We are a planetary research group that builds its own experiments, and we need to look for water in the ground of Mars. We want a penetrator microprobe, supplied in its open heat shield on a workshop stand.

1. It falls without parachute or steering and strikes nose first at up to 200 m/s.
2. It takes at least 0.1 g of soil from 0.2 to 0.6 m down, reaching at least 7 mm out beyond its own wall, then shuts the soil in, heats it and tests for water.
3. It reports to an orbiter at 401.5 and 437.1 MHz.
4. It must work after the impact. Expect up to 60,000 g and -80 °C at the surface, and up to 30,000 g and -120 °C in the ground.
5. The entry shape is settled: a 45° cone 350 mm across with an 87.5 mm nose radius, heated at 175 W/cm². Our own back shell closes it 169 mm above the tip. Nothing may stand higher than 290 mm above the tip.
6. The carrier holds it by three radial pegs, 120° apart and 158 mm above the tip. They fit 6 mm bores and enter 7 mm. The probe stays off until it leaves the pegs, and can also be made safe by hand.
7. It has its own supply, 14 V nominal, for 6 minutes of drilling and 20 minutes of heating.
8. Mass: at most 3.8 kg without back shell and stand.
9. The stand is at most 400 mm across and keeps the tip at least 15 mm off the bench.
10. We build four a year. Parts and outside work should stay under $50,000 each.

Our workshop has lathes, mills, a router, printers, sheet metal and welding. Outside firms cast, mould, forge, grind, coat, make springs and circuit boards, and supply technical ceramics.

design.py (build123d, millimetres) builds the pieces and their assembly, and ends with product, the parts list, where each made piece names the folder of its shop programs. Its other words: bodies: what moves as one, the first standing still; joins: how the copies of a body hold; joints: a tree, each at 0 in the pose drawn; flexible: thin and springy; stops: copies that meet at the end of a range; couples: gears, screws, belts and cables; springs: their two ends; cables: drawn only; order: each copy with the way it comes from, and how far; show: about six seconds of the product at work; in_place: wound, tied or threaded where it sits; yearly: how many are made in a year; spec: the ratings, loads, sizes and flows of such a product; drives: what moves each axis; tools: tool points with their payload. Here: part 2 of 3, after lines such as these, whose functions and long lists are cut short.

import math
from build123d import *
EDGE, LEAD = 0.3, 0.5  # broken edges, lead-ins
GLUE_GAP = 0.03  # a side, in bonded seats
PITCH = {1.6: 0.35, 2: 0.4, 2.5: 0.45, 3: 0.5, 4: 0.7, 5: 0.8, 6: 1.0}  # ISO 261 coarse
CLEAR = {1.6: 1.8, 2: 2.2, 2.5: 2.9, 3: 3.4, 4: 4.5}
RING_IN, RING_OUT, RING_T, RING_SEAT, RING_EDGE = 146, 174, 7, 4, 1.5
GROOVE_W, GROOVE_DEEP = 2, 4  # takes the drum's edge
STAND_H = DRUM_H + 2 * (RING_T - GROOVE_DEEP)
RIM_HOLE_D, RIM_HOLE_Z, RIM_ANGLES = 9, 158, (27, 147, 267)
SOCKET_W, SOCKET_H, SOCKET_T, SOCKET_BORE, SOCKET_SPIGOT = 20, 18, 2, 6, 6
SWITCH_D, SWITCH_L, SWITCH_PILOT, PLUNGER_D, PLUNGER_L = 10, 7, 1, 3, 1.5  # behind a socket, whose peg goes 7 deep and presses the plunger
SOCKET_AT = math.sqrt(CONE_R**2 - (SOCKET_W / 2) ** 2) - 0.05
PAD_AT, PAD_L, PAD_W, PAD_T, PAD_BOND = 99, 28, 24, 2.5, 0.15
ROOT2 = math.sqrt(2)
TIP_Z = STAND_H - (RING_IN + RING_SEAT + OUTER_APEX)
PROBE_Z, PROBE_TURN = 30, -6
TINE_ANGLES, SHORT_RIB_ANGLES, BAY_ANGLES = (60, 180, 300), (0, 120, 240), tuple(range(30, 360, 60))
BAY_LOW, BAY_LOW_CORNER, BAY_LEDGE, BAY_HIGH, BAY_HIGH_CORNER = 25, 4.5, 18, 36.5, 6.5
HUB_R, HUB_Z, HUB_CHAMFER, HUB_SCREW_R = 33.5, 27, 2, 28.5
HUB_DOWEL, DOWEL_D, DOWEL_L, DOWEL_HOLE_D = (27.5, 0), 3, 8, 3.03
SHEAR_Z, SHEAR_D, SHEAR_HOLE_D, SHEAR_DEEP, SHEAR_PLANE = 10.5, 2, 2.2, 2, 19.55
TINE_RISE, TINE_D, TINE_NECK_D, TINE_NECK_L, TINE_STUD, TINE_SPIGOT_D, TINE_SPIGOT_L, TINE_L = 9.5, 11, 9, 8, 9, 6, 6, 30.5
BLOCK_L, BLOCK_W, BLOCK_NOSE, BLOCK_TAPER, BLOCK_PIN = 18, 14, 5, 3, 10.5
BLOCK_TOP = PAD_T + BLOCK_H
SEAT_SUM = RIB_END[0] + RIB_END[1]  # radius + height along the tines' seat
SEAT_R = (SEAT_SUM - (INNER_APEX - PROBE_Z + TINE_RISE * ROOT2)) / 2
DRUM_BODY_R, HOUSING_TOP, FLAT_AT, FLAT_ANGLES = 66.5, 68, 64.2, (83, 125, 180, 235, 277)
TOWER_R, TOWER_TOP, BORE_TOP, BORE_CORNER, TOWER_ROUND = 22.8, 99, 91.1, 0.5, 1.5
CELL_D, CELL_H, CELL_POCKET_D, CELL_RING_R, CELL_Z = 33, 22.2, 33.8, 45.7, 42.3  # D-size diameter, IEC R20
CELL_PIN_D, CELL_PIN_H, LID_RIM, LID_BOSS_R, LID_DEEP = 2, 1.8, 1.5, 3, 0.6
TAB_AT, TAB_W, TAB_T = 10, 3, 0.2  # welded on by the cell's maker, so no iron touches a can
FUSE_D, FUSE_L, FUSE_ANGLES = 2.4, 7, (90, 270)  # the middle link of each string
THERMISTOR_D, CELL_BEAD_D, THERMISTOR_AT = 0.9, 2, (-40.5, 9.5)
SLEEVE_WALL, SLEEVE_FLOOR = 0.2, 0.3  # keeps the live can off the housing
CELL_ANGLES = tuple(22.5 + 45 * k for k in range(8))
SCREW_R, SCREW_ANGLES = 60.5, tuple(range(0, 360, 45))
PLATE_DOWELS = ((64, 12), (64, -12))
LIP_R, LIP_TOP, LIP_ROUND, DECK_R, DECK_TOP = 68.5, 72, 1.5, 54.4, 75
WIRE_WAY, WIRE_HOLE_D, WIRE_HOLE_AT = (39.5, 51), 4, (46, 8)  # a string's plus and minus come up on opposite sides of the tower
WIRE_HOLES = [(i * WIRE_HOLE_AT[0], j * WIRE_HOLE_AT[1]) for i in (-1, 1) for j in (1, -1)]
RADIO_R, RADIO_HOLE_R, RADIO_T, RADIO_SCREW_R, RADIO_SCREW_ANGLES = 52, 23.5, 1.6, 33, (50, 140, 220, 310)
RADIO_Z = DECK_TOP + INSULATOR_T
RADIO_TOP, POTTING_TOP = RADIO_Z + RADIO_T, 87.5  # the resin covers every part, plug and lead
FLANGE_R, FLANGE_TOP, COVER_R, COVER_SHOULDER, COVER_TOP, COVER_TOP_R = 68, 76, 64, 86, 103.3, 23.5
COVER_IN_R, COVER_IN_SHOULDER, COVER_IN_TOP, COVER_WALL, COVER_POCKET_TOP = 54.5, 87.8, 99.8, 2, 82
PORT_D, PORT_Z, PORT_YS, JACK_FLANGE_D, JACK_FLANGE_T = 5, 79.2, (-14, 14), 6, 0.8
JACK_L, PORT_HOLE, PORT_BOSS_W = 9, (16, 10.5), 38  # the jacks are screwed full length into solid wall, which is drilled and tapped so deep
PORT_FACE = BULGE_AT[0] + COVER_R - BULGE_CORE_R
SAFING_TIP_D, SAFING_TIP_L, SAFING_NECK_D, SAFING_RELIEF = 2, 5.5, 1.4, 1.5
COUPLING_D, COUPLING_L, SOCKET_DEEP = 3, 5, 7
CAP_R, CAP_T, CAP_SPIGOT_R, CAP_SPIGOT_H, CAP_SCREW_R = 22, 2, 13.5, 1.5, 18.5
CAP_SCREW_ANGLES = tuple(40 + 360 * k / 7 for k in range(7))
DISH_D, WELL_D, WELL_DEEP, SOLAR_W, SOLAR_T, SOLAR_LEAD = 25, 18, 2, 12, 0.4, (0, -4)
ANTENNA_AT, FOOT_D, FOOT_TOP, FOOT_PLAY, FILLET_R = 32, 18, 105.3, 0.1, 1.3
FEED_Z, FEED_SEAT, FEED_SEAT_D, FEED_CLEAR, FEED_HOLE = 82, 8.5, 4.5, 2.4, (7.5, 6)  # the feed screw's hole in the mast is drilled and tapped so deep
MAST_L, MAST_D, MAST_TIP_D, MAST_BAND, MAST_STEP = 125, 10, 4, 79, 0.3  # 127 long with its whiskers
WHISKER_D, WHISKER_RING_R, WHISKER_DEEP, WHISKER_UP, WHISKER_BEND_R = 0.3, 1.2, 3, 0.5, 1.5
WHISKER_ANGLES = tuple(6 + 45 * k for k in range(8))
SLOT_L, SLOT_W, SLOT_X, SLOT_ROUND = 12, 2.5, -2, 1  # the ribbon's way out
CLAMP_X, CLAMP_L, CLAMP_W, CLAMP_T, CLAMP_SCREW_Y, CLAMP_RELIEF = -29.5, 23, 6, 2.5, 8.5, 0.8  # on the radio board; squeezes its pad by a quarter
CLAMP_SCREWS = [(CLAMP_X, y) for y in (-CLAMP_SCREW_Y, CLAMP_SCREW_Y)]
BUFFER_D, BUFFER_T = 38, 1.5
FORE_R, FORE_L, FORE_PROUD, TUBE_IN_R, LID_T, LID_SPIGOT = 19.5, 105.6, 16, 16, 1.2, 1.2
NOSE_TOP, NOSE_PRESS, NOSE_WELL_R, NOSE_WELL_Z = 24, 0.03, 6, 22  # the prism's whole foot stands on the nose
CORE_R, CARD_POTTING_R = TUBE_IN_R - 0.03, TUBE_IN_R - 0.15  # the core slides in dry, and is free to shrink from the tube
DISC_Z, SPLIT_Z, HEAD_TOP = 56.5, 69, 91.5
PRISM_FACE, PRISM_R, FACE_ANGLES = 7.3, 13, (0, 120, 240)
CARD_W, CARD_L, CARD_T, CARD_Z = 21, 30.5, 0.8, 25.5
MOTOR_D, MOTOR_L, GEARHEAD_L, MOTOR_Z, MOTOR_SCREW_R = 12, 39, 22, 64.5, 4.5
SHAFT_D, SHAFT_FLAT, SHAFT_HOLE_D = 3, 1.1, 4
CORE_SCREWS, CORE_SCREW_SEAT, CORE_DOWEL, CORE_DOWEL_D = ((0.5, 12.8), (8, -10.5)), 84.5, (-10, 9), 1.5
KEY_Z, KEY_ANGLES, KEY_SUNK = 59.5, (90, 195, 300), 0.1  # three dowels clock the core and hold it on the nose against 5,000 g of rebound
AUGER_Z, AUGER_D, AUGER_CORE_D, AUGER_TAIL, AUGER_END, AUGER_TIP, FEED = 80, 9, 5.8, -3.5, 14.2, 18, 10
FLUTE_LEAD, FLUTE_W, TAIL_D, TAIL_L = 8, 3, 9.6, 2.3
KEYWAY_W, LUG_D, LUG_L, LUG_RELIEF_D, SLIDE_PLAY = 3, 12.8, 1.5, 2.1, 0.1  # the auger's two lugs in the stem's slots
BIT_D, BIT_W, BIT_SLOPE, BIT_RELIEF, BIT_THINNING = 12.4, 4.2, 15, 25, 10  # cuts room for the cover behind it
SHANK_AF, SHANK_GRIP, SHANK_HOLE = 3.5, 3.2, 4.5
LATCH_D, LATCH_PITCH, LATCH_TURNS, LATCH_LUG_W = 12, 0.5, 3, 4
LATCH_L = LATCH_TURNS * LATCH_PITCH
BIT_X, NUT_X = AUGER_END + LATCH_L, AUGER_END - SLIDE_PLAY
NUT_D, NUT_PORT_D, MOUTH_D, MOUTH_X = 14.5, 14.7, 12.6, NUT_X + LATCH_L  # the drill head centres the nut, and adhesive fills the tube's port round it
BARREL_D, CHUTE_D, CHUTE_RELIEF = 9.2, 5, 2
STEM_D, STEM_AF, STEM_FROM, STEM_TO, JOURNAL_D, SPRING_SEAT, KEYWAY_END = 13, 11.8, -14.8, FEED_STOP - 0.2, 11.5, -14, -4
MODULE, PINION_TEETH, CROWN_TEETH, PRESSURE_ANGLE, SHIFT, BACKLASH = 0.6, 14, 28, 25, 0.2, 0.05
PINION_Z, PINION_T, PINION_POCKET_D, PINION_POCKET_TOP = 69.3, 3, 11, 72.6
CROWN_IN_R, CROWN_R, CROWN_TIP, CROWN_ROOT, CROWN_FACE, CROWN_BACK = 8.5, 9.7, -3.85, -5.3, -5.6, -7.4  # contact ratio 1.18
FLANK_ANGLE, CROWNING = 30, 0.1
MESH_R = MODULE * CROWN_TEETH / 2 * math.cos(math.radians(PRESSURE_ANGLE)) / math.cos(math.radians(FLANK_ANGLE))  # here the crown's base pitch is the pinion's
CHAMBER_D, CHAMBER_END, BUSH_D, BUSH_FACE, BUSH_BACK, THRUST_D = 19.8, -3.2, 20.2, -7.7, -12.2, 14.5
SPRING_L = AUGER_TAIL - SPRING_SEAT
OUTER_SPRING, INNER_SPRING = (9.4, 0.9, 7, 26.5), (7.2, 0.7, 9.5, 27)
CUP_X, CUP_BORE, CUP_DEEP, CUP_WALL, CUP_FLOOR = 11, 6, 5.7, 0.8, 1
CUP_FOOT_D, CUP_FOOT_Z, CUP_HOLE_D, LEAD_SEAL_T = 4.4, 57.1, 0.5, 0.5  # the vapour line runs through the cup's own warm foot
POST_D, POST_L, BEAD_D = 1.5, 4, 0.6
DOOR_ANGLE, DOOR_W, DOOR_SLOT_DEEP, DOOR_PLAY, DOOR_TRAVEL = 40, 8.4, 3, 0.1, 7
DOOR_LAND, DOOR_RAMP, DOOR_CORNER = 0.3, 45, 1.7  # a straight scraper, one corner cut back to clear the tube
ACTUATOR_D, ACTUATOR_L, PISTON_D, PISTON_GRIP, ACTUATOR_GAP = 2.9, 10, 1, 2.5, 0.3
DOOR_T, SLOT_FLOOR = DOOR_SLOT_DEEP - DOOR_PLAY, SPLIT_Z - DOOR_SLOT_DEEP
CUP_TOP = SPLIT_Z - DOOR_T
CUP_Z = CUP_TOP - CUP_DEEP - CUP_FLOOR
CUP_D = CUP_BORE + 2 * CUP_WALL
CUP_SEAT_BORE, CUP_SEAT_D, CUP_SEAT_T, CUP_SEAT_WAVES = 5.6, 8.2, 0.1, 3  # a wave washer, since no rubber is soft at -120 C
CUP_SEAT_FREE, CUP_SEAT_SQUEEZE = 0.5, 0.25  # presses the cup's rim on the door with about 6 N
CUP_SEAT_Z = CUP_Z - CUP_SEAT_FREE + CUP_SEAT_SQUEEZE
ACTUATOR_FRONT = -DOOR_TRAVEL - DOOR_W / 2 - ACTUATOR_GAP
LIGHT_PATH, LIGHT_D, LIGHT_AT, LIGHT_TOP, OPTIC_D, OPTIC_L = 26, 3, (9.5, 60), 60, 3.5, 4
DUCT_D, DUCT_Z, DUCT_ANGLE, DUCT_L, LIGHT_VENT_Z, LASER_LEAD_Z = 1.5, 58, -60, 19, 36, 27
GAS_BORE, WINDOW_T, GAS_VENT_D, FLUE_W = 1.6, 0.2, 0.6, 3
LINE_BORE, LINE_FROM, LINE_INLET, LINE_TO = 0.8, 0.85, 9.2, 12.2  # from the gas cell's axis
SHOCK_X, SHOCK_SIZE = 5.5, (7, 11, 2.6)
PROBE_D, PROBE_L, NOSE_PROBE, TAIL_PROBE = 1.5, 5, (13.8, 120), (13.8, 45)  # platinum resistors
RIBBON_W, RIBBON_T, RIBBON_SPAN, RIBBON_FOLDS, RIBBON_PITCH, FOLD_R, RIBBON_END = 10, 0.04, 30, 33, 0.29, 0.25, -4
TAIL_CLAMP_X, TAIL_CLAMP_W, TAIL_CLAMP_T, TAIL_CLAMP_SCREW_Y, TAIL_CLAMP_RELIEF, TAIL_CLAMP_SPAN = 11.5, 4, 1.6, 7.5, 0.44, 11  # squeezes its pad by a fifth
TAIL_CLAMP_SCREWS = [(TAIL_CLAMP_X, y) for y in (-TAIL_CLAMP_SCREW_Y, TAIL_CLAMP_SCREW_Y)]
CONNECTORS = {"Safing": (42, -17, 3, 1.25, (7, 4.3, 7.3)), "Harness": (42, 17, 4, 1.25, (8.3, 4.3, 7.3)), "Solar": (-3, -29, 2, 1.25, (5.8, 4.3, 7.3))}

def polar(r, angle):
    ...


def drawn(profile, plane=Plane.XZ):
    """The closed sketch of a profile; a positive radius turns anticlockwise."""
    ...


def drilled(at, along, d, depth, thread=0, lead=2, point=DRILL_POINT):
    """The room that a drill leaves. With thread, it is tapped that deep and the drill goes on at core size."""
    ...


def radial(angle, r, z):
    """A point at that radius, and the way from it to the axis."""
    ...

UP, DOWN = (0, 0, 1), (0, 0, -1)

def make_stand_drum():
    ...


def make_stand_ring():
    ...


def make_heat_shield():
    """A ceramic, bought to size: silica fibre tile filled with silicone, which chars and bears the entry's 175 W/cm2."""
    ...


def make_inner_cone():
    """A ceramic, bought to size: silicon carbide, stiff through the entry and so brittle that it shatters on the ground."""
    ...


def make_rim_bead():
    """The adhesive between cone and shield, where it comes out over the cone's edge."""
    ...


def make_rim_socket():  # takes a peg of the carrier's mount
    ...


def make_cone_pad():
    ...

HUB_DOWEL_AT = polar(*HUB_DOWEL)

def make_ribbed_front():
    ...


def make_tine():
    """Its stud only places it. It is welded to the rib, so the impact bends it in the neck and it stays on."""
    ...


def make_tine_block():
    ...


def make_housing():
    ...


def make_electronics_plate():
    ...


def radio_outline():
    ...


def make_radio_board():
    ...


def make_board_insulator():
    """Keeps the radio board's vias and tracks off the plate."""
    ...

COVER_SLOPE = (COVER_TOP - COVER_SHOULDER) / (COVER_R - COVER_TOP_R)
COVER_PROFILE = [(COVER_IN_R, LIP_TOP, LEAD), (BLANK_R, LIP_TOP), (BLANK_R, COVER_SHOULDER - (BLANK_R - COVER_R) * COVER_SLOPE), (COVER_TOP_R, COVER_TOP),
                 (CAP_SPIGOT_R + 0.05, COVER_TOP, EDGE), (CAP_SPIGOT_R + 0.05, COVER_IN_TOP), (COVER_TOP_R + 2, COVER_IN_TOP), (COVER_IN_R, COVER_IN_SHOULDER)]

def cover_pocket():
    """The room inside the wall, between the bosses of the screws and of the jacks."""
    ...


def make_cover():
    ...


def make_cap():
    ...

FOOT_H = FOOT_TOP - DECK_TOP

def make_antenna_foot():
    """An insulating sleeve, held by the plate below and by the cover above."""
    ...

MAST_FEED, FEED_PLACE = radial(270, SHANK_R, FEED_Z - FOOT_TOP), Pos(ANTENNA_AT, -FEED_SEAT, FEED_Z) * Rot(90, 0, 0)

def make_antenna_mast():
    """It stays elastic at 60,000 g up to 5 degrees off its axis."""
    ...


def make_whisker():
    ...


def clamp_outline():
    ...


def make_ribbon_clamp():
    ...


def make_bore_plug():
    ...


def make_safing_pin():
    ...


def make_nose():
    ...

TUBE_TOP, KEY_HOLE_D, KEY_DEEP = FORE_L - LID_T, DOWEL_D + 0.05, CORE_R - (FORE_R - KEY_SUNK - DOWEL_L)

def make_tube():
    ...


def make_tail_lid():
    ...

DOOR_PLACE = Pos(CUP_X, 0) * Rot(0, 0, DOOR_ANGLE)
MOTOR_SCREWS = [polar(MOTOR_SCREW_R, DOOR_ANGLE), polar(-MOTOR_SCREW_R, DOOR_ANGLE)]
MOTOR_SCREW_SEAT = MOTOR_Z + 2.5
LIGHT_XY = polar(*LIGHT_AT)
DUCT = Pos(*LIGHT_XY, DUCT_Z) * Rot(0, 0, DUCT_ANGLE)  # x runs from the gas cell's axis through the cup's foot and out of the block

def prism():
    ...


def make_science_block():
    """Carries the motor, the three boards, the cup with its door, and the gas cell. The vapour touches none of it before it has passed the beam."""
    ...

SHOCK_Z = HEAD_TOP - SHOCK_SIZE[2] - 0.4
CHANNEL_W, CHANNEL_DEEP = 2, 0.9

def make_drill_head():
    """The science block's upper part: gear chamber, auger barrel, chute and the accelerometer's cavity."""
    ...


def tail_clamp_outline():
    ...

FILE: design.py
def make_tail_clamp():
    """Lies inside the ribbon's first fold, so that no pull reaches the soldered end."""
    with BuildPart() as clamp:
        extrude(tail_clamp_outline(), amount=TAIL_CLAMP_T, dir=UP)
        Box(2 * TAIL_CLAMP_W, TAIL_CLAMP_SPAN, 2 * TAIL_CLAMP_RELIEF, mode=Mode.SUBTRACT)
        with Locations((0, TAIL_CLAMP_SCREW_Y), (0, -TAIL_CLAMP_SCREW_Y)):
            Hole(CLEAR[1.6] / 2)
    return clamp.part


def shaft_section(play=0.0):
    with BuildSketch() as sketch:
        Circle(SHAFT_D / 2 + play)
        with Locations((SHAFT_FLAT + play, 0)):
            Rectangle(SHAFT_D, SHAFT_D, align=(Align.MIN, Align.CENTER), mode=Mode.SUBTRACT)
    return sketch.sketch


def make_pinion():
    pitch_r, alpha = MODULE * PINION_TEETH / 2, math.radians(PRESSURE_ANGLE)
    base_r, root_r, tip_r = pitch_r * math.cos(alpha), pitch_r - (1.25 - SHIFT) * MODULE, pitch_r + (1 + SHIFT) * MODULE
    thick = MODULE * (math.pi / 2 + 2 * SHIFT * math.tan(alpha)) - BACKLASH
    involute = lambda a: math.tan(a) - a
    half = lambda r: math.degrees(thick / (2 * pitch_r) + involute(alpha) - involute(math.acos(min(base_r / r, 1))))
    radii = [base_r + (tip_r - base_r) * (k / 5) ** 1.5 for k in range(6)]
    with BuildPart() as pinion:
        with BuildSketch():
            with BuildLine():
                for k in range(PINION_TEETH):
                    at, step = 360 * k / PINION_TEETH, 360 / PINION_TEETH
                    for side in (-1, 1):
                        Line(polar(root_r, at + side * half(root_r)), polar(base_r, at + side * half(base_r)))
                        Spline([polar(r, at + side * half(r)) for r in radii])
                    RadiusArc(polar(tip_r, at - half(tip_r)), polar(tip_r, at + half(tip_r)), -tip_r)
                    RadiusArc(polar(root_r, at + half(root_r)), polar(root_r, at + step - half(root_r)), -root_r)
            make_face()
            add(shaft_section(GLUE_GAP), mode=Mode.SUBTRACT)
        extrude(amount=PINION_T)
    return pinion.part


def hexagon(across_flats):
    with BuildSketch() as sketch:
        RegularPolygon(across_flats / 2, 6, major_radius=False)
    return sketch.sketch


# The pieces on the auger's axis are built with z along it, from the forebody's centre line.
def stem_section(play=0.0):
    with BuildSketch() as sketch:
        Circle(STEM_D / 2 + play)
        Rectangle(2 * STEM_D, STEM_AF + 2 * play, mode=Mode.INTERSECT)
    return sketch.sketch


CROWN_PROFILE = [(STEM_AF / 2, CROWN_BACK), (CROWN_R, CROWN_BACK), (CROWN_R, CROWN_TIP), (CROWN_IN_R, CROWN_TIP), (CROWN_IN_R, CROWN_FACE), (STEM_AF / 2, CROWN_FACE)]


def gap_root(r):
    """A gap is deeper toward its ends, so that the pinion bears on the middle of the flank."""
    return CROWN_ROOT - CROWNING * ((r - MESH_R) / MODULE) ** 2


def make_crown_gear():
    deep = 3 * MODULE
    half = deep * math.tan(math.radians(FLANK_ANGLE))
    with BuildPart() as gap:
        loft([drawn([(0, gap_root(r)), (half, gap_root(r) + deep), (-half, gap_root(r) + deep)], Plane.YZ.offset(r))
              for r in (CROWN_IN_R - 0.1, (CROWN_IN_R + CROWN_R) / 2, CROWN_R + 0.05)])
    with BuildPart() as crown:
        revolve(drawn(CROWN_PROFILE), Axis.Z)
        with PolarLocations(0, CROWN_TEETH):
            add(gap.part, mode=Mode.SUBTRACT)
        extrude(Pos(0, 0, CROWN_BACK) * stem_section(GLUE_GAP), amount=CROWN_FACE - CROWN_BACK, dir=UP, mode=Mode.SUBTRACT)
    return crown.part


WELL_R, JOURNAL_R = (TAIL_D + SLIDE_PLAY) / 2, (JOURNAL_D - SLIDE_PLAY) / 2  # the journal's play has room for its coat and for the bush's shrinking at -120 C
STEM_PROFILE = [(0, STEM_FROM), (JOURNAL_R, STEM_FROM, EDGE), (JOURNAL_R, CROWN_BACK), (STEM_D / 2, CROWN_BACK), (STEM_D / 2, STEM_TO, EDGE),
                (WELL_R, STEM_TO, EDGE), (WELL_R, SPRING_SEAT), (0, SPRING_SEAT)]


def make_drill_stem():
    """A dry-lubricated sleeve round the springs. Its slots drive the auger's lugs 5.6 from the axis, so rated torque drags on the feed with 5 to 9 N."""
    with BuildPart() as stem:
        revolve(drawn(STEM_PROFILE), Axis.Z)
        with BuildSketch(Plane.XY.offset(CROWN_BACK)):
            Circle(STEM_D)
            Rectangle(2 * STEM_D, STEM_AF, mode=Mode.SUBTRACT)
        extrude(amount=CROWN_FACE - CROWN_BACK, mode=Mode.SUBTRACT)
        with BuildSketch(Plane.XY.offset(KEYWAY_END)):
            Rectangle(2 * STEM_D, KEYWAY_W)
        extrude(amount=STEM_TO - KEYWAY_END, mode=Mode.SUBTRACT)
    return stem.part


BUSH_PROFILE = [(JOURNAL_D / 2, BUSH_BACK), (BUSH_D / 2 - GLUE_GAP, BUSH_BACK), (BUSH_D / 2 - GLUE_GAP, BUSH_FACE), (THRUST_D / 2, BUSH_FACE), (THRUST_D / 2, CROWN_BACK),
                (JOURNAL_D / 2, CROWN_BACK, EDGE)]


def make_gear_bush():
    """The springs hold the crown gear against its collar."""
    with BuildPart() as bush:
        revolve(drawn(BUSH_PROFILE), Axis.Z)
    return bush.part


NUT_PROFILE = [(LATCH_D / 2, NUT_X), (NUT_D / 2 - GLUE_GAP, NUT_X, EDGE), (NUT_D / 2 - GLUE_GAP, AUGER_TIP), (MOUTH_D / 2, AUGER_TIP), (MOUTH_D / 2, MOUTH_X), (LATCH_D / 2, MOUTH_X)]


def make_jam_nut():
    """Lines the port, and holds the cover's lugs for three turns."""
    with BuildPart() as nut:
        revolve(drawn(NUT_PROFILE), Axis.Z)
    return nut.part


NECK_X, LUG_W, LUG_END = AUGER_TAIL + TAIL_L, KEYWAY_W - SLIDE_PLAY, AUGER_TAIL + LUG_L
AUGER_PROFILE = [(0, AUGER_TAIL), (LUG_D / 2, AUGER_TAIL), (LUG_D / 2, LUG_END), (AUGER_D / 2, LUG_END), (AUGER_D / 2, AUGER_END), (0, AUGER_END)]
LUG_RELIEFS = [(i * (TAIL_D / 2 - 0.5), j * (LUG_W + LUG_RELIEF_D) / 2) for i in (-1, 1) for j in (-1, 1)]  # the cutter's room in the corners
SOCKET_X = AUGER_END - SHANK_GRIP - 0.3


def auger_tail():
    with BuildSketch() as sketch:
        Circle(TAIL_D / 2)
        Rectangle(LUG_D + 1, LUG_W)
        with Locations(*LUG_RELIEFS):
            Circle(LUG_RELIEF_D / 2, mode=Mode.SUBTRACT)
        with Locations([(x + math.copysign(1, x), y) for x, y in LUG_RELIEFS]):
            Rectangle(2, LUG_RELIEF_D, mode=Mode.SUBTRACT)
    return sketch.sketch


def make_auger():
    with BuildPart() as turn:
        with BuildLine():
            Helix(FLUTE_LEAD, FLUTE_LEAD, AUGER_D / 2, center=(0, 0, NECK_X))
        add(drawn([(AUGER_CORE_D / 2, NECK_X), (AUGER_D / 2 + 1, NECK_X), (AUGER_D / 2 + 1, NECK_X + FLUTE_W), (AUGER_CORE_D / 2, NECK_X + FLUTE_W)]))
        sweep(is_frenet=True)
    neck = AUGER_CORE_D / 2 - 0.02
    with BuildPart() as auger:
        revolve(drawn(AUGER_PROFILE), Axis.Z)
        for angle in (0, 180):
            for k in range(2):
                add(Pos(0, 0, k * FLUTE_LEAD) * Rot(0, 0, angle) * turn.part, mode=Mode.SUBTRACT)
        revolve(drawn([(neck, NECK_X), (AUGER_D, NECK_X), (AUGER_D, NECK_X + FLUTE_W), (neck, NECK_X + FLUTE_W)]), Axis.Z, mode=Mode.SUBTRACT)
        with BuildSketch(Plane.XY.offset(AUGER_TAIL)):
            Circle(LUG_D)
            add(auger_tail(), mode=Mode.SUBTRACT)
        extrude(amount=LUG_L, mode=Mode.SUBTRACT)
        add(drilled((0, 0, AUGER_END), DOWN, SHANK_AF, SHANK_HOLE), mode=Mode.SUBTRACT)  # blind, so the bit's adhesive stays out of the slide
        extrude(Pos(0, 0, SOCKET_X) * hexagon(SHANK_AF + 2 * GLUE_GAP), amount=AUGER_END - SOCKET_X, dir=UP, mode=Mode.SUBTRACT)
    return auger.part


def blade():
    with BuildSketch() as sketch:
        Circle(BIT_D / 2)
        Rectangle(BIT_D + 1, BIT_W, mode=Mode.INTERSECT)
    return sketch.sketch


BIT_FACETS = [(-BIT_RELIEF, BIT_SLOPE), (180 - BIT_RELIEF, BIT_SLOPE), (90, BIT_THINNING), (270, BIT_THINNING)]  # the way each falls, and how steeply


def make_bit():
    """A spade with a four-facet point: each lip's face falls away behind its edge. It comes flush with the tube as the latch lets go."""
    with BuildPart() as bit:
        extrude(Pos(0, 0, BIT_X) * blade(), amount=AUGER_TIP - BIT_X, dir=UP)
        for angle, slope in BIT_FACETS:
            split(bisect_by=Plane(Pos(0, 0, AUGER_TIP) * Rot(0, 0, angle) * Rot(0, slope, 0)), keep=Keep.BOTTOM)
        extrude(Pos(0, 0, BIT_X) * hexagon(SHANK_AF), amount=LATCH_L + SHANK_GRIP, dir=DOWN)
    return bit.part


def coil(outer, wire, *_):
    with BuildPart() as spring:
        with BuildSketch():
            Circle(outer / 2)
            Circle(outer / 2 - wire, mode=Mode.SUBTRACT)
        extrude(amount=SPRING_L)
    return spring.part


def make_outer_feed_spring():
    return coil(*OUTER_SPRING)


def make_inner_feed_spring():
    return coil(*INNER_SPRING)


HATCH_PROFILE = [(0, AUGER_END), (LATCH_D / 2, AUGER_END), (LATCH_D / 2, BIT_X), (0, BIT_X)]


def hatch_outline():
    with BuildSketch() as sketch:
        Circle(BARREL_D / 2)
        Rectangle(LATCH_D + 1, LATCH_LUG_W)
        fillet(sketch.vertices().filter_by_position(Axis.X, -BARREL_D / 2, BARREL_D / 2).filter_by(lambda v: abs(v.Y) > 1), 1.1)
    return sketch.sketch


def make_port_cover():
    """Shuts the barrel during the impact, and latches the auger by two threaded lugs. It follows the bit into the soil, and the cuttings pass round it."""
    with BuildPart() as cover:
        revolve(drawn(HATCH_PROFILE), Axis.Z)
        extrude(Pos(0, 0, AUGER_END) * hatch_outline(), amount=LATCH_L, dir=UP, mode=Mode.INTERSECT)
        extrude(Pos(0, 0, AUGER_END) * hexagon(SHANK_AF + 2 * GLUE_GAP), amount=LATCH_L, dir=UP, mode=Mode.SUBTRACT)
    return cover.part


DOOR_EDGES = [(0, DOOR_W / 2), (-45, (DOOR_W - DOOR_CORNER) / ROOT2)]  # the way each edge faces, and how far out it stands


def door_outline():
    with BuildSketch() as sketch:
        Rectangle(DOOR_W, DOOR_W)
        chamfer(sketch.vertices().group_by(Axis.X)[-1].sort_by(Axis.Y)[0], DOOR_CORNER)
        fillet(sketch.vertices().group_by(Axis.X)[0], 1.2)
    return sketch.sketch


def make_sample_door():
    """Even when open it lies over the back of the cup's rim, so it rides on to the rim without a step. It is an insulator, so no vapour freezes on it."""
    with BuildPart() as door:
        extrude(door_outline(), amount=DOOR_T / 2, both=True)
        for angle, out in DOOR_EDGES:
            split(bisect_by=Plane(Rot(0, 0, angle) * Pos(out, 0, DOOR_LAND - DOOR_T / 2) * Rot(0, DOOR_RAMP, 0)), keep=Keep.BOTTOM)
        add(drilled((-DOOR_W / 2, 0, 0), (1, 0, 0), PISTON_D + 0.05, PISTON_GRIP), mode=Mode.SUBTRACT)
    return door.part


POST_PROFILE = [(0, -CUP_FLOOR), (POST_D / 2, -CUP_FLOOR), (POST_D / 2, 0), (POST_D / 2 + 0.25, 0), (POST_D / 2 + 0.25, POST_L - CUP_FLOOR), (0, POST_L - CUP_FLOOR)]


def make_sensor_post():
    with BuildPart() as post:
        revolve(drawn(POST_PROFILE), Axis.Z)
        Hole(BEAD_D / 2)
    return post.part


CARD_PLACES = [Rot(0, 0, a) * Pos(PRISM_FACE, 0, CARD_Z) * Rot(90, 0, 0) * Rot(0, 90, 0) for a in FACE_ANGLES]


def card_outline():
    with BuildSketch() as sketch:
        Rectangle(CARD_W, CARD_L, align=(Align.CENTER, Align.MIN))
    return sketch.sketch


def card():
    with BuildPart() as board:
        extrude(card_outline(), amount=CARD_T, dir=UP)
    return board.part


def make_instrument_board():
    return card()


def make_controller_board():
    return card()


def make_power_board():
    return card()


# ---------------------------------------------------------------- bought parts

def lathed(*profile, hexagon_at=None):
    with BuildPart() as part:
        revolve(drawn(list(profile)), Axis.Z)
        if hexagon_at:
            across, top, deep = hexagon_at
            extrude(Pos(0, 0, top) * hexagon(across), amount=deep, dir=DOWN, mode=Mode.SUBTRACT)
    return part.part


def rod(d, length, edge=0.1):
    return lathed((0, 0), (d / 2, 0, edge), (d / 2, length, edge), (0, length))


CAP_HEADS = {1.6: (3, 1.5), 2: (3.8, 1.5), 2.5: (4.5, 2), 3: (5.5, 2.5)}  # across, key


def cap_screw(d, length):  # ISO 4762
    head, key = CAP_HEADS[d]
    return lathed((0, -length), (d / 2, -length, 0.12 * d), (d / 2, 0), (head / 2, 0), (head / 2, d, 0.08 * d), (0, d), hexagon_at=(key, d, 0.55 * d))


def sunk_screw(d, length):  # ISO 10642
    return lathed((0, -length), (d / 2, -length, 0.1 * d), (d / 2, -0.62 * d), (1.12 * d, 0), (0, 0), hexagon_at=(0.64 * d, 0, 0.44 * d))


def make_cell():
    """The plus tab runs from the pin toward +y; the minus tab stands on the lid opposite."""
    lid, pin = CELL_H - LID_DEEP, CELL_H + CELL_PIN_H
    with BuildPart() as cell:
        revolve(drawn([(0, 0), (CELL_D / 2, 0, LEAD), (CELL_D / 2, CELL_H, EDGE), (CELL_D / 2 - LID_RIM, CELL_H), (CELL_D / 2 - LID_RIM, lid), (LID_BOSS_R, lid), (LID_BOSS_R, CELL_H),
                       (CELL_PIN_D / 2, CELL_H), (CELL_PIN_D / 2, pin), (0, pin)]), Axis.Z)
        with Locations((0, TAB_AT / 2, pin + TAB_T / 2)):
            Box(TAB_W, TAB_AT + TAB_W, TAB_T)
        with Locations((0, -TAB_AT, lid)):
            Box(TAB_W, TAB_T, pin + TAB_T - lid, align=(Align.CENTER, Align.CENTER, Align.MIN))
    return cell.part


CELL_PLACES = [Rot(0, 0, a) * Pos(CELL_RING_R, 0, CELL_Z) * Rot(0, 0, 0 if a < 180 else 180) for a in CELL_ANGLES]  # both strings rise toward -x
FUSE_PLACES = [Pos(*polar(CELL_RING_R, a), HOUSING_TOP + FUSE_D / 2) * Rot(0, 90, 0) * Pos(0, 0, -FUSE_L / 2) for a in FUSE_ANGLES]
THERMISTOR_PLACES = [Pos(THERMISTOR_AT[0], s * THERMISTOR_AT[1], CELL_Z + CELL_H - LID_DEEP) for s in (1, -1)]
SLEEVE_R = CELL_D / 2 + SLEEVE_WALL


def make_cell_sleeve():
    return lathed((0, -SLEEVE_FLOOR), (SLEEVE_R, -SLEEVE_FLOOR), (SLEEVE_R, CELL_H), (CELL_D / 2, CELL_H), (CELL_D / 2, 0), (0, 0))


def make_potting():
    return lathed((SLEEVE_R, -SLEEVE_FLOOR), (CELL_POCKET_D / 2, -SLEEVE_FLOOR), (CELL_POCKET_D / 2, CELL_H), (SLEEVE_R, CELL_H))


def make_link_potting():
    """Injected through the plate's lead holes. It buries the cells' lids, tabs, links and fuses, and backs the plate."""
    head = lathed((0, CELL_H - LID_DEEP), (CELL_D / 2 - LID_RIM, CELL_H - LID_DEEP), (CELL_D / 2 - LID_RIM, CELL_H), (CELL_POCKET_D / 2, CELL_H),
                  (CELL_POCKET_D / 2, HOUSING_TOP - CELL_Z), (0, HOUSING_TOP - CELL_Z)) - make_cell()
    buried = [p * rod(FUSE_D, FUSE_L) for p in FUSE_PLACES] + [p * rod(CELL_BEAD_D, CELL_BEAD_D) for p in THERMISTOR_PLACES]
    with BuildPart() as resin:
        with BuildSketch(Plane.XY.offset(HOUSING_TOP)):
            Circle(WIRE_WAY[1])
            Circle(WIRE_WAY[0], mode=Mode.SUBTRACT)
        extrude(amount=LIP_TOP - HOUSING_TOP)
        add([p * head for p in CELL_PLACES])
        add(buried, mode=Mode.SUBTRACT)
        with Locations([(*polar(CELL_RING_R, a), HOUSING_TOP) for a in FUSE_ANGLES]):  # where the fuses lie on the housing
            Box(FUSE_L, FUSE_D / 2, FUSE_D / 2, mode=Mode.SUBTRACT)
    return resin.part


def make_radio_potting():
    """Injected through the cover's vent. It holds the radio's parts, its plugs and their leads, and the antenna's foot."""
    standing = (Align.CENTER, Align.CENTER, Align.MIN)
    plugs = [Pos(x, y, RADIO_TOP) * make_connector(name) for name, (x, y, *_) in CONNECTORS.items()]
    feed = FEED_PLACE * lathed((0, 0), (FEED_SEAT_D / 2, 0), (FEED_SEAT_D / 2, 2), (0, 2))
    with BuildPart() as resin:
        revolve(drawn([(TOWER_R, DECK_TOP), (COVER_IN_R, DECK_TOP), (COVER_IN_R, POTTING_TOP), (TOWER_R, POTTING_TOP)]), Axis.Z)
        with BuildSketch(Plane.XY.offset(LIP_TOP)):
            add(cover_pocket())
            Circle(DECK_R, mode=Mode.SUBTRACT)
        extrude(amount=COVER_POCKET_TOP - LIP_TOP)
        extrude(Pos(0, 0, DECK_TOP) * radio_outline(), amount=RADIO_TOP - DECK_TOP, dir=UP, mode=Mode.SUBTRACT)
        extrude(Pos(CLAMP_X, 0, RADIO_TOP) * clamp_outline(), amount=CLAMP_T, dir=UP, mode=Mode.SUBTRACT)
        with Locations((ANTENNA_AT, 0, DECK_TOP)):
            Cylinder(FOOT_D / 2, FOOT_H, align=standing, mode=Mode.SUBTRACT)
        with Locations([(*polar(RADIO_SCREW_R, a), RADIO_TOP) for a in RADIO_SCREW_ANGLES]):
            Cylinder(CAP_HEADS[2.5][0] / 2, 2.5, align=standing, mode=Mode.SUBTRACT)
        with Locations([(x, y, RADIO_TOP + CLAMP_T) for x, y in CLAMP_SCREWS]):
            Cylinder(CAP_HEADS[2][0] / 2, 2, align=standing, mode=Mode.SUBTRACT)
        add([*plugs, feed], mode=Mode.SUBTRACT)
    return resin.part


def make_card_potting():
    """Cast round the wired boards in a split mould, before the tube goes on. It stands on the nose; a cored flue leads from the gas cell's vent to a lead groove."""
    cards = [p * card() for p in CARD_PLACES]
    with BuildPart() as resin:
        with BuildSketch(Plane.XY.offset(NOSE_TOP)):
            Circle(CARD_POTTING_R)
            add(prism(), mode=Mode.SUBTRACT)
        extrude(amount=DISC_Z - NOSE_TOP)
        add(cards, mode=Mode.SUBTRACT)
        with BuildSketch(Plane.XY.offset(LIGHT_VENT_Z - DUCT_D)):
            with Locations(polar(CORE_R, LIGHT_AT[1])):
                Rectangle(2 * (CORE_R - PRISM_R + 1), FLUE_W, rotation=LIGHT_AT[1])
        extrude(amount=DISC_Z, mode=Mode.SUBTRACT)
    return resin.part


def make_foot_fillet():
    """The bead of resin where the antenna's foot leaves the cover. It takes up their play, and is cut to open the cover."""
    lean = math.degrees(math.atan(COVER_SLOPE))
    with BuildPart() as bead:
        with Locations(Pos(ANTENNA_AT, 0, COVER_TOP - (ANTENNA_AT - COVER_TOP_R) * COVER_SLOPE - 0.3) * Rot(0, lean, 0)):
            Torus(FOOT_D / 2 + 0.4, FILLET_R)
        with Locations((ANTENNA_AT, 0, COVER_TOP)):
            Cylinder(FOOT_D / 2, FOOT_H, mode=Mode.SUBTRACT)
        revolve(drawn([(0, LIP_TOP), *COVER_PROFILE[1:4], (CAP_R + 0.1, COVER_TOP), (CAP_R + 0.1, FOOT_TOP), (0, FOOT_TOP)]), Axis.Z, mode=Mode.SUBTRACT)
    return bead.part


def make_separation_switch():
    back, pilot = -SOCKET_T - SWITCH_L, SWITCH_PILOT - SOCKET_T
    return lathed((0, back), (SWITCH_D / 2, back, 1), (SWITCH_D / 2, -SOCKET_T), (SOCKET_BORE / 2 - GLUE_GAP, -SOCKET_T), (SOCKET_BORE / 2 - GLUE_GAP, pilot),
                  (PLUNGER_D / 2, pilot), (PLUNGER_D / 2, pilot + PLUNGER_L, LEAD), (0, pilot + PLUNGER_L))


def make_connector(name):
    """A header with its plug in it."""
    length, width, height = CONNECTORS[name][4]
    with BuildPart() as connector:
        Box(length, width, 0.6 * height, align=(Align.CENTER, Align.CENTER, Align.MIN))
        Box(length - 2, width - 1, height, align=(Align.CENTER, Align.CENTER, Align.MIN))
    return connector.part


def sleeve(d, length):
    return lathed((d / 2 - 0.22, 0), (d / 2 - 0.02, 0), (d / 2 - 0.02, length), (d / 2 - 0.22, length))


MOTOR_TAG_Y, MOTOR_TAG_L = 3, 1.5


def make_gearmotor():
    with BuildPart() as motor:
        revolve(drawn([(0, -MOTOR_L), (MOTOR_D / 2 - 0.1, -MOTOR_L, EDGE), (MOTOR_D / 2 - 0.1, -GEARHEAD_L), (MOTOR_D / 2, -GEARHEAD_L), (MOTOR_D / 2, 0, LEAD),
                       (SHAFT_D / 2 + 0.03, 0), (SHAFT_D / 2 + 0.03, -6), (0, -6)]), Axis.Z)
        with Locations(*MOTOR_SCREWS):
            Hole(1.6 / 2, 3.5)
        with Locations((0, MOTOR_TAG_Y, -MOTOR_L), (0, -MOTOR_TAG_Y, -MOTOR_L)):
            Box(1.2, 0.4, 2 * MOTOR_TAG_L)
    return motor.part


def make_motor_shaft():
    with BuildPart() as shaft:
        with BuildSketch(Plane.XY.offset(-6)):
            Circle(SHAFT_D / 2)
        extrude(amount=6 + PINION_Z - MOTOR_Z)
        extrude(Pos(0, 0, PINION_Z - MOTOR_Z) * shaft_section(), amount=PINION_T, dir=UP)
    return shaft.part


def make_actuator():
    return lathed((0, -ACTUATOR_L), (ACTUATOR_D / 2, -ACTUATOR_L, 0.2), (ACTUATOR_D / 2, 0, 0.1), (PISTON_D / 2 + 0.03, 0), (PISTON_D / 2 + 0.03, 0.7 - ACTUATOR_L), (0, 0.7 - ACTUATOR_L))


def make_piston():
    return lathed((0, 0.7 - ACTUATOR_L), (PISTON_D / 2, 0.7 - ACTUATOR_L), (PISTON_D / 2, ACTUATOR_GAP + PISTON_GRIP), (0, ACTUATOR_GAP + PISTON_GRIP))

def make_cup():
    """The vapour leaves by a hole in the floor, straight into the line that crosses the foot."""
    line, foot = Pos(-CUP_X, 0, -CUP_Z) * DUCT, CUP_FOOT_Z - CUP_Z
    with BuildPart() as cup:
        revolve(drawn([(POST_D / 2 + GLUE_GAP, 0), (BEAD_D / 2, 0), (BEAD_D / 2, foot), (CUP_FOOT_D / 2, foot), (CUP_FOOT_D / 2, 0), (CUP_D / 2, 0, 0.2), (CUP_D / 2, CUP_TOP - CUP_Z),
                       (CUP_BORE / 2, CUP_TOP - CUP_Z), (CUP_BORE / 2, CUP_FLOOR), (POST_D / 2 + GLUE_GAP, CUP_FLOOR)]), Axis.Z)
        with Locations(line * Pos(DUCT_L, 0) * Rot(0, 90, 0)):
            Hole(DUCT_D / 2, DUCT_L)
        with Locations(line * Pos(LINE_INLET, 0)):
            Cylinder(CUP_HOLE_D / 2, CUP_DEEP, align=(Align.CENTER, Align.CENTER, Align.MIN), mode=Mode.SUBTRACT)
        with Locations((0, CUP_BORE / 2 - 0.5)):  # the wall thermistor's leads
            Hole(CUP_HOLE_D / 2)
    return cup.part


def make_cup_seat():
    """A wave washer, drawn free. It takes up the cup's tolerance and holds its rim against the door."""
    wave, rise, sections = 360 / CUP_SEAT_WAVES, CUP_SEAT_FREE - CUP_SEAT_T, 12
    with BuildPart() as one:
        for k in range(sections + 1):
            with BuildSketch(Plane.XZ.rotated((0, 0, wave * k / sections))):
                with Locations((CUP_SEAT_BORE / 2, rise * math.sin(math.pi * k / sections) ** 2)):
                    Rectangle((CUP_SEAT_D - CUP_SEAT_BORE) / 2, CUP_SEAT_T, align=(Align.MIN, Align.MIN))
        loft()
    with BuildPart() as seat:
        with PolarLocations(0, CUP_SEAT_WAVES):
            add(one.part)
    return seat.part


def make_vapour_line():
    """Shut at its outer end. Its jacket loses 1.2 mW/K, so it runs warmer than the cup."""
    with BuildPart() as line:
        revolve(drawn([(LINE_BORE / 2, LINE_FROM), (DUCT_D / 2 - GLUE_GAP, LINE_FROM), (DUCT_D / 2 - GLUE_GAP, LINE_TO), (0, LINE_TO),
                       (0, LINE_INLET + LINE_BORE), (LINE_BORE / 2, LINE_INLET + LINE_BORE)]), Axis.Z)
        add(drilled((-DUCT_D / 2, 0, LINE_INLET), (1, 0, 0), CUP_HOLE_D, DUCT_D / 2), mode=Mode.SUBTRACT)
    return line.part


def make_gas_cell():
    """Its windows keep the vapour from laser and photodiode. Its jacket loses 6 mW/K, so it runs warmer than the cup."""
    foot = LIGHT_TOP - LIGHT_PATH
    with BuildPart() as cell:
        revolve(drawn([(0, foot), (LIGHT_D / 2 - GLUE_GAP, foot), (LIGHT_D / 2 - GLUE_GAP, LIGHT_TOP), (0, LIGHT_TOP), (0, LIGHT_TOP - WINDOW_T),
                       (GAS_BORE / 2, LIGHT_TOP - WINDOW_T), (GAS_BORE / 2, foot + WINDOW_T), (0, foot + WINDOW_T)]), Axis.Z)
        add(drilled(*radial(DUCT_ANGLE, LIGHT_D / 2, DUCT_Z), DUCT_D, LIGHT_D / 2 - 0.1), mode=Mode.SUBTRACT)
        add(drilled(*radial(LIGHT_AT[1], LIGHT_D / 2, LIGHT_VENT_Z), GAS_VENT_D, LIGHT_D / 2), mode=Mode.SUBTRACT)
    return cell.part


def make_block_part(size):
    with BuildPart() as part:
        Box(*size, align=(Align.CENTER, Align.CENTER, Align.MIN))
    return part.part


FIRST_FOLD_R = (TAIL_CLAMP_T + 0.14) / 2
FOLD_Z = 2 * FIRST_FOLD_R + 2 * RIBBON_T
RIBBON_H = FOLD_Z + (RIBBON_FOLDS - 1) * RIBBON_PITCH + FOLD_R
FOLD_X = (RIBBON_SPAN - RIBBON_T) / 2
# Centre and radius of each fold, anticlockwise if positive, between the soldered end and the lid's slot
FOLDS = [(RIBBON_END, RIBBON_T / 2, 0), (FOLD_X - FIRST_FOLD_R, RIBBON_T / 2 + FIRST_FOLD_R, FIRST_FOLD_R),
         *[(s * (FOLD_X - FOLD_R), FOLD_Z + k * RIBBON_PITCH, s * FOLD_R) for k in range(RIBBON_FOLDS) for s in [1 if k % 2 else -1]], (SLOT_X, RIBBON_H, 0)]


def layers(side):
    """The ends of the straight layers, on the face that lies so far to the left of the ribbon's middle."""
    for (x0, z0, r0), (x1, z1, r1) in zip(FOLDS, FOLDS[1:]):
        heading = math.atan2(z1 - z0, x1 - x0) - math.asin((r1 - r0) / math.hypot(x1 - x0, z1 - z0))
        yield [(x + (r - side) * math.sin(heading), z - (r - side) * math.cos(heading)) for x, z, r in ((x0, z0, r0), (x1, z1, r1))]


def make_ribbon():
    """The folds lie one on another at each end, and the layers slant between them."""
    faces = {side: list(layers(side)) for side in (-RIBBON_T / 2, RIBBON_T / 2)}
    with BuildPart() as ribbon:
        with BuildSketch(Plane.XZ):
            with BuildLine():
                for side, runs in faces.items():
                    for run in runs:
                        Line(*run)
                    for (x, z, r), before, after in zip(FOLDS[1:], runs, runs[1:]):
                        ThreePointArc(before[1], (x + r - side, z), after[0])
                for end in (0, -1):
                    Line(*[runs[end][end] for runs in faces.values()])
            make_face()
        extrude(amount=RIBBON_W / 2, both=True)
    return ribbon.part


def make_bulkhead_socket(bore):
    floor = JACK_FLANGE_T - SOCKET_DEEP
    with BuildPart() as socket:
        revolve(drawn([(0, -JACK_L), (PORT_D / 2, -JACK_L, LEAD), (PORT_D / 2, 0), (JACK_FLANGE_D / 2, 0), (JACK_FLANGE_D / 2, JACK_FLANGE_T), (bore / 2, JACK_FLANGE_T),
                       (bore / 2, floor), (0, floor)]), Axis.Z)
        with Locations((0, 0, JACK_FLANGE_T)):  # the driver's slot
            Box(2 * JACK_FLANGE_D, 0.8, 1, mode=Mode.SUBTRACT)
    return socket.part


# ---------------------------------------------------------------- places

SHELL = Pos(0, 0, TIP_Z)
AFT = SHELL * Pos(0, 0, PROBE_Z) * Rot(0, 0, PROBE_TURN)
FORE = AFT * Pos(0, 0, -FORE_PROUD)
AUGER = FORE * Pos(0, 0, AUGER_Z) * Rot(0, 90, 0)
DOOR = FORE * Pos(0, 0, CUP_TOP + DOOR_T / 2) * DOOR_PLACE
ACTUATOR = DOOR * Pos(ACTUATOR_FRONT, 0, 0) * Rot(0, 90, 0)
CAP = AFT * Pos(0, 0, COVER_TOP)
MAST = AFT * Pos(ANTENNA_AT, 0, FOOT_TOP)
SLANTS = [AFT * Rot(0, 0, a) * Pos(SEAT_R, 0, SEAT_SUM - SEAT_R) * Rot(0, -45, 0) for a in TINE_ANGLES]  # x along the tine, z away from the cone
PADS = [s * Pos(TINE_L + BLOCK_PIN, 0, PAD_BOND - TINE_RISE) for s in SLANTS]
RIM_PLACES = [SHELL * Rot(0, 0, a) * Pos(SOCKET_AT, 0, RIM_HOLE_Z) * Rot(90, 0, 0) * Rot(0, 90, 0) for a in RIM_ANGLES]
SHEAR_PLACES = [AFT * Rot(0, 0, a) * Pos(0, 0, SHEAR_Z) * Rot(0, 90, 0) for a in BAY_ANGLES]
PORTS = [AFT * Pos(PORT_FACE, y, PORT_Z) * Rot(0, 90, 0) for y in PORT_YS]
CARDS = [FORE * p for p in CARD_PLACES]
KEYS = [FORE * Rot(0, 0, a) * Pos(FORE_R - KEY_SUNK - DOWEL_L, 0, KEY_Z) * Rot(0, 90, 0) for a in KEY_ANGLES]
CUP = FORE * Pos(CUP_X, 0, CUP_Z)
FEED_SCREW = AFT * FEED_PLACE
SEATS = {name: AFT * Pos(x, y, RADIO_TOP) for name, (x, y, *_) in CONNECTORS.items()}
TEST_PLUG = SHELL * Rot(0, 0, -45) * Pos(112, 0, 100.5) * Rot(-90, 0, 0)  # lies along the cone's wall, inside the rim


def at(place, *point):
    return [round(v, 3) for v in (place * Pos(*point)).position]


def way(place, *direction):
    return [round(v, 5) for v in (place * Pos(*direction)).position - place.position]


if __name__ == "__main__":
    ring, rim_socket, pad, tine, block, cell, whisker = make_stand_ring(), make_rim_socket(), make_cone_pad(), make_tine(), make_tine_block(), make_cell(), make_whisker()
    breakaway = lathed((0, PAD_T), (SHEAR_D / 2, PAD_T), (1.5, PAD_T + 0.6), (1.5, BLOCK_TOP), (2.25, BLOCK_TOP), (2.25, BLOCK_TOP + 1.2, EDGE), (0, BLOCK_TOP + 1.2), hexagon_at=(2, BLOCK_TOP + 1.2, 1.2))
    breakaway_tip = lathed((0, 0.1), (SHEAR_D / 2, 0.1, EDGE), (SHEAR_D / 2, PAD_T), (0, PAD_T))
    shear_pin = lathed((0, SHEAR_PLANE), (SHEAR_D / 2, SHEAR_PLANE), (2, SHEAR_PLANE + 1), (2, BAY_LOW), (4, BAY_LOW), (4, BAY_LOW + 1.8, LEAD), (0, BAY_LOW + 1.8), hexagon_at=(2.5, BAY_LOW + 1.8, 1.5))
    shear_tip = lathed((0, FORE_R - SHEAR_DEEP + 0.2), (SHEAR_D / 2, FORE_R - SHEAR_DEEP + 0.2, EDGE), (SHEAR_D / 2, SHEAR_PLANE), (0, SHEAR_PLANE))
    m3x16, m2x20, m25x6, m16x5, sunk_m2 = cap_screw(3, 16), cap_screw(2, 20), cap_screw(2.5, 6), cap_screw(1.6, 5), sunk_screw(2, 5)
    cell_sleeve, potting, dowel, platinum, optic, bead = make_cell_sleeve(), make_potting(), rod(DOWEL_D, DOWEL_L, EDGE), rod(PROBE_D, PROBE_L), rod(OPTIC_D - 0.1, OPTIC_L), rod(THERMISTOR_D, THERMISTOR_D)
    assembly = Compound(children=[
        Pos(0, 0, RING_T) * Rot(180, 0, 0) * ring,  # Stand ring-1
        Pos(0, 0, RING_T - GROOVE_DEEP) * make_stand_drum(),  # Stand drum-1
        Pos(0, 0, STAND_H - RING_T) * ring,  # Stand ring-2
        SHELL * make_heat_shield(),  # Heat shield-1
        SHELL * make_inner_cone(),  # Inner cone-1
        SHELL * make_rim_bead(),  # Rim bead-1
        *[p * rim_socket for p in RIM_PLACES],  # Rim socket
        RIM_PLACES[0] * make_separation_switch(),  # Separation switch-1
        *[p * pad for p in PADS],  # Cone pad
        *[p * breakaway_tip for p in PADS],  # Breakaway pin tip
        *[p * breakaway for p in PADS],  # Breakaway pin
        *[s * Pos(TINE_L, 0, 0) * block for s in SLANTS],  # Tine block
        *[s * Rot(0, 90, 0) * tine for s in SLANTS],  # Tine
        AFT * make_ribbed_front(),  # Ribbed front-1
        AFT * make_housing(),  # Housing-1
        AFT * Pos(*HUB_DOWEL_AT, HUB_Z - 4) * dowel,  # Dowel-1
        *[AFT * Pos(x, y, LIP_TOP - 8.5) * dowel for x, y in PLATE_DOWELS],  # Dowel
        *[AFT * Pos(*polar(HUB_SCREW_R, a), BAY_LEDGE) * Rot(180, 0, 0) * m3x16 for a in BAY_ANGLES],  # Front screw
        *[p * shear_pin for p in SHEAR_PLACES],  # Shear pin
        *[p * shear_tip for p in SHEAR_PLACES],  # Shear pin tip
        AFT * Pos(0, 0, BORE_TOP - BUFFER_T) * make_bore_plug(),  # Bore plug-1
        *[AFT * p * cell for p in CELL_PLACES],  # Cell
        *[AFT * p * cell_sleeve for p in CELL_PLACES],  # Cell sleeve
        *[AFT * p * potting for p in CELL_PLACES],  # Cell potting
        *[AFT * p * rod(FUSE_D, FUSE_L) for p in FUSE_PLACES],  # String fuse
        AFT * make_link_potting(),  # Link potting-1
        AFT * make_radio_potting(),  # Radio potting-1
        *[AFT * Pos(x, y, LIP_TOP) * sleeve(WIRE_HOLE_D, DECK_TOP - LIP_TOP) for x, y in WIRE_HOLES],  # Plate grommet
        CAP * Pos(*SOLAR_LEAD, -CAP_SPIGOT_H) * sleeve(2, CAP_SPIGOT_H + CAP_T - WELL_DEEP),  # Cap grommet-1
        FORE * Pos(CUP_X, 0, DISC_Z) * rod(CUP_BORE, LEAD_SEAL_T),  # Lead seal-1
        FORE * Rot(0, 0, LIGHT_AT[1]) * Pos(PRISM_R, 0, LASER_LEAD_Z) * Rot(0, -90, 0) * sleeve(DUCT_D, 1.7),  # Laser grommet-1
        FORE * Rot(0, 0, LIGHT_AT[1]) * Pos(PRISM_R, 0, LIGHT_VENT_Z) * Rot(0, -90, 0) * sleeve(DUCT_D, 1.7),  # Vent grommet-1
        *[AFT * p * rod(CELL_BEAD_D, CELL_BEAD_D) for p in THERMISTOR_PLACES],  # Cell thermistor
        AFT * make_electronics_plate(),  # Electronics plate-1
        AFT * Pos(ANTENNA_AT, 0, DECK_TOP) * make_antenna_foot(),  # Antenna foot-1
        FEED_SCREW * cap_screw(2, 8),  # Feed screw-1
        AFT * Pos(0, 0, DECK_TOP) * make_board_insulator(),  # Board insulator-1
        AFT * Pos(0, 0, RADIO_Z) * make_radio_board(),  # Radio board-1
        SEATS["Safing"] * make_connector("Safing"),  # Safing connector-1
        SEATS["Harness"] * make_connector("Harness"),  # Harness connector-1
        SEATS["Solar"] * make_connector("Solar"),  # Solar connector-1
        *[AFT * Pos(*polar(RADIO_SCREW_R, a), RADIO_TOP) * m25x6 for a in RADIO_SCREW_ANGLES],  # Board screw
        AFT * Pos(CLAMP_X, 0, RADIO_TOP) * make_ribbon_clamp(),  # Ribbon clamp-1
        AFT * Pos(CLAMP_X, 0, RADIO_TOP + RIBBON_T) * make_block_part((CLAMP_W, RIBBON_W + 1, CLAMP_RELIEF - RIBBON_T)),  # Clamp pad-1
        *[AFT * Pos(x, y, RADIO_TOP + CLAMP_T) * cap_screw(2, 8) for x, y in CLAMP_SCREWS],  # Clamp screw
        AFT * make_cover(),  # Cover-1
        *[AFT * Pos(*polar(SCREW_R, a), FLANGE_TOP) * m3x16 for a in SCREW_ANGLES],  # Cover screw
        PORTS[0] * make_bulkhead_socket(SAFING_TIP_D),  # Safing jack-1
        PORTS[0] * Pos(0, 0, JACK_FLANGE_T) * make_safing_pin(),  # Safing pin-1
        PORTS[1] * make_bulkhead_socket(COUPLING_D),  # Harness socket-1
        PORTS[1] * Pos(0, 0, JACK_FLANGE_T) * lathed((0, -COUPLING_L), (COUPLING_D / 2, -COUPLING_L, EDGE), (COUPLING_D / 2, 0), (2.6, 0), (2.6, 5), (1.8, 7), (0, 7)),  # Harness plug-1
        CAP * make_cap(),  # Cap-1
        CAP * Pos(0, 0, CAP_T - WELL_DEEP) * make_block_part((SOLAR_W, SOLAR_W, SOLAR_T)),  # Solar cell-1
        *[CAP * Pos(*polar(CAP_SCREW_R, a), CAP_T) * sunk_m2 for a in CAP_SCREW_ANGLES],  # Cap screw
        AFT * make_foot_fillet(),  # Foot fillet-1
        MAST * make_antenna_mast(),  # Antenna mast-1
        *[MAST * Rot(0, 0, a) * Pos(WHISKER_RING_R, 0, MAST_L) * whisker for a in WHISKER_ANGLES],  # Whisker
        FORE * make_tube(),  # Tube-1
        FORE * make_nose(),  # Nose-1
        FORE * Pos(0, 0, TUBE_TOP) * make_tail_lid(),  # Tail lid-1
        *[p * dowel for p in KEYS],  # Core key
        FORE * make_science_block(),  # Science block-1
        FORE * make_drill_head(),  # Drill head-1
        FORE * Pos(*CORE_DOWEL, SPLIT_Z - 3) * rod(CORE_DOWEL_D, 6, 0.15),  # Core dowel-1
        *[FORE * Pos(x, y, CORE_SCREW_SEAT) * m2x20 for x, y in CORE_SCREWS],  # Core screw
        FORE * Pos(0, 0, MOTOR_Z) * make_gearmotor(),  # Gearmotor-1
        FORE * Pos(0, 0, MOTOR_Z) * make_motor_shaft(),  # Motor shaft-1
        *[FORE * Pos(x, y, MOTOR_SCREW_SEAT) * m16x5 for x, y in MOTOR_SCREWS],  # Motor screw
        FORE * Pos(0, 0, PINION_Z) * make_pinion(),  # Pinion-1
        AUGER * make_crown_gear(),  # Crown gear-1
        AUGER * make_drill_stem(),  # Drill stem-1
        AUGER * make_gear_bush(),  # Gear bush-1
        AUGER * make_jam_nut(),  # Jam nut-1
        AUGER * make_auger(),  # Auger-1
        AUGER * make_bit(),  # Bit-1
        AUGER * Pos(0, 0, SPRING_SEAT) * make_outer_feed_spring(),  # Outer feed spring-1
        AUGER * Pos(0, 0, SPRING_SEAT) * make_inner_feed_spring(),  # Inner feed spring-1
        AUGER * make_port_cover(),  # Port cover-1
        DOOR * Pos(-DOOR_TRAVEL, 0, 0) * make_sample_door(),  # Sample door-1
        ACTUATOR * make_actuator(),  # Door actuator-1
        ACTUATOR * make_piston(),  # Door piston-1
        FORE * Pos(CUP_X, 0, CUP_SEAT_Z) * make_cup_seat(),  # Cup seat-1
        CUP * make_cup(),  # Sample cup-1
        CUP * Pos(0, 0, CUP_FLOOR) * make_sensor_post(),  # Sensor post-1
        CUP * Pos(0, 0, POST_L) * bead,  # Cup thermistor-1
        CUP * Pos(0, CUP_BORE / 2 - 0.5, CUP_FLOOR) * bead,  # Cup thermistor-2
        FORE * DUCT * Rot(0, 90, 0) * make_vapour_line(),  # Vapour line-1
        FORE * Pos(*LIGHT_XY) * make_gas_cell(),  # Gas cell-1
        FORE * Pos(*LIGHT_XY, LIGHT_TOP) * optic,  # Photodiode-1
        FORE * Pos(*LIGHT_XY, LIGHT_TOP - LIGHT_PATH - OPTIC_L) * optic,  # Laser-1
        FORE * Pos(SHOCK_X, 0, SHOCK_Z) * make_block_part(SHOCK_SIZE),  # Impact accelerometer-1
        FORE * Pos(*polar(*NOSE_PROBE), NOSE_TOP - PROBE_L) * platinum,  # Soil thermometer-1
        FORE * Pos(*polar(*TAIL_PROBE), HEAD_TOP - CHANNEL_DEEP - PROBE_L) * platinum,  # Soil thermometer-2
        CARDS[0] * make_instrument_board(),  # Instrument board-1
        CARDS[1] * make_controller_board(),  # Controller board-1
        CARDS[2] * make_power_board(),  # Power board-1
        FORE * make_card_potting(),  # Card potting-1
        FORE * Pos(0, 0, HEAD_TOP) * make_ribbon(),  # Umbilical ribbon-1
        FORE * Pos(TAIL_CLAMP_X, 0, HEAD_TOP) * make_tail_clamp(),  # Tail clamp-1
        FORE * Pos(TAIL_CLAMP_X, 0, HEAD_TOP + RIBBON_T) * make_block_part((TAIL_CLAMP_W, RIBBON_W, TAIL_CLAMP_RELIEF - RIBBON_T)),  # Tail pad-1
        *[FORE * Pos(x, y, HEAD_TOP + TAIL_CLAMP_T) * m16x5 for x, y in TAIL_CLAMP_SCREWS],  # Tail screw
        TEST_PLUG * lathed((0, 0), (6, 0, 1), (6, 8), (2.5, 12), (0, 12)),  # Test plug-1
    ])


def made(name, material, finish, **more):
    return {name: {"folder": name.lower().replace(" ", "_"), "material": material, "finish": finish, **more}}


def thread(male, d, start, end, pitch=None):
    return {"male": male, "d": d, "pitch": pitch or PITCH[d], "from": list(start), "to": list(end)}


def copies(name, count):
    return [f"{name}-{k + 1}" for k in range(count)]


def put(names, place, *direction, travel=40, **more):
    return {"put": [names] if isinstance(names, str) else names, "from": way(place, *direction), "travel": travel, **more}


def joint(name, kind, on, moves, place, axis, **more):
    return {"name": name, "type": kind, "on": on, "moves": moves, "at": at(place, 0, 0, 0), "axis": way(place, *axis), **more}


def glued(name, count, to):
    return [[c, to, "glue"] for c in copies(name, count)]


def lead(body, d, finish, *points, far=None):
    """A wire through these points, its corners rounded; the points from number far on lie on another body."""
    p, through = [Vector(q) for q in points], []
    for k, here in enumerate(p):
        owner = far[1] if far and k >= far[0] else body
        legs = [(b - a).normalized() for a, b in zip(p[max(k - 1, 0):k + 1], p[max(k - 1, 0) + 1:k + 2])]
        cut = 3.2 * d * math.tan(math.radians(legs[0].get_angle(legs[-1])) / 2)
        spots = [(here - legs[0] * cut, legs[0]), (here + legs[-1] * cut, legs[-1])] if cut > 0.05 else [(here, legs[0])]
        through += [[owner, [round(v, 3) for v in spot], [round(v, 4) for v in heading]] for spot, heading in spots]
    return {"d": d, "finish": finish, "through": through}


def slack(d, finish, *points):
    """A loose wire outside the probe: (body, x, y, z) in the product's frame."""
    p = [Vector(q[1:]) for q in points]
    return {"d": d, "finish": finish, "through": [[q[0], list(q[1:]), [round(v, 4) for v in (p[min(k + 1, len(p) - 1)] - p[max(k - 1, 0)]).normalized()]] for k, q in enumerate(points)]}


def fore(x, y, z):
    return at(FORE, x, y, z)


def aft(x, y, z):
    return at(AFT, x, y, z)


def ringed(r, angle, z, side=0.0):
    return at(FORE * Rot(0, 0, angle), r, side, z)
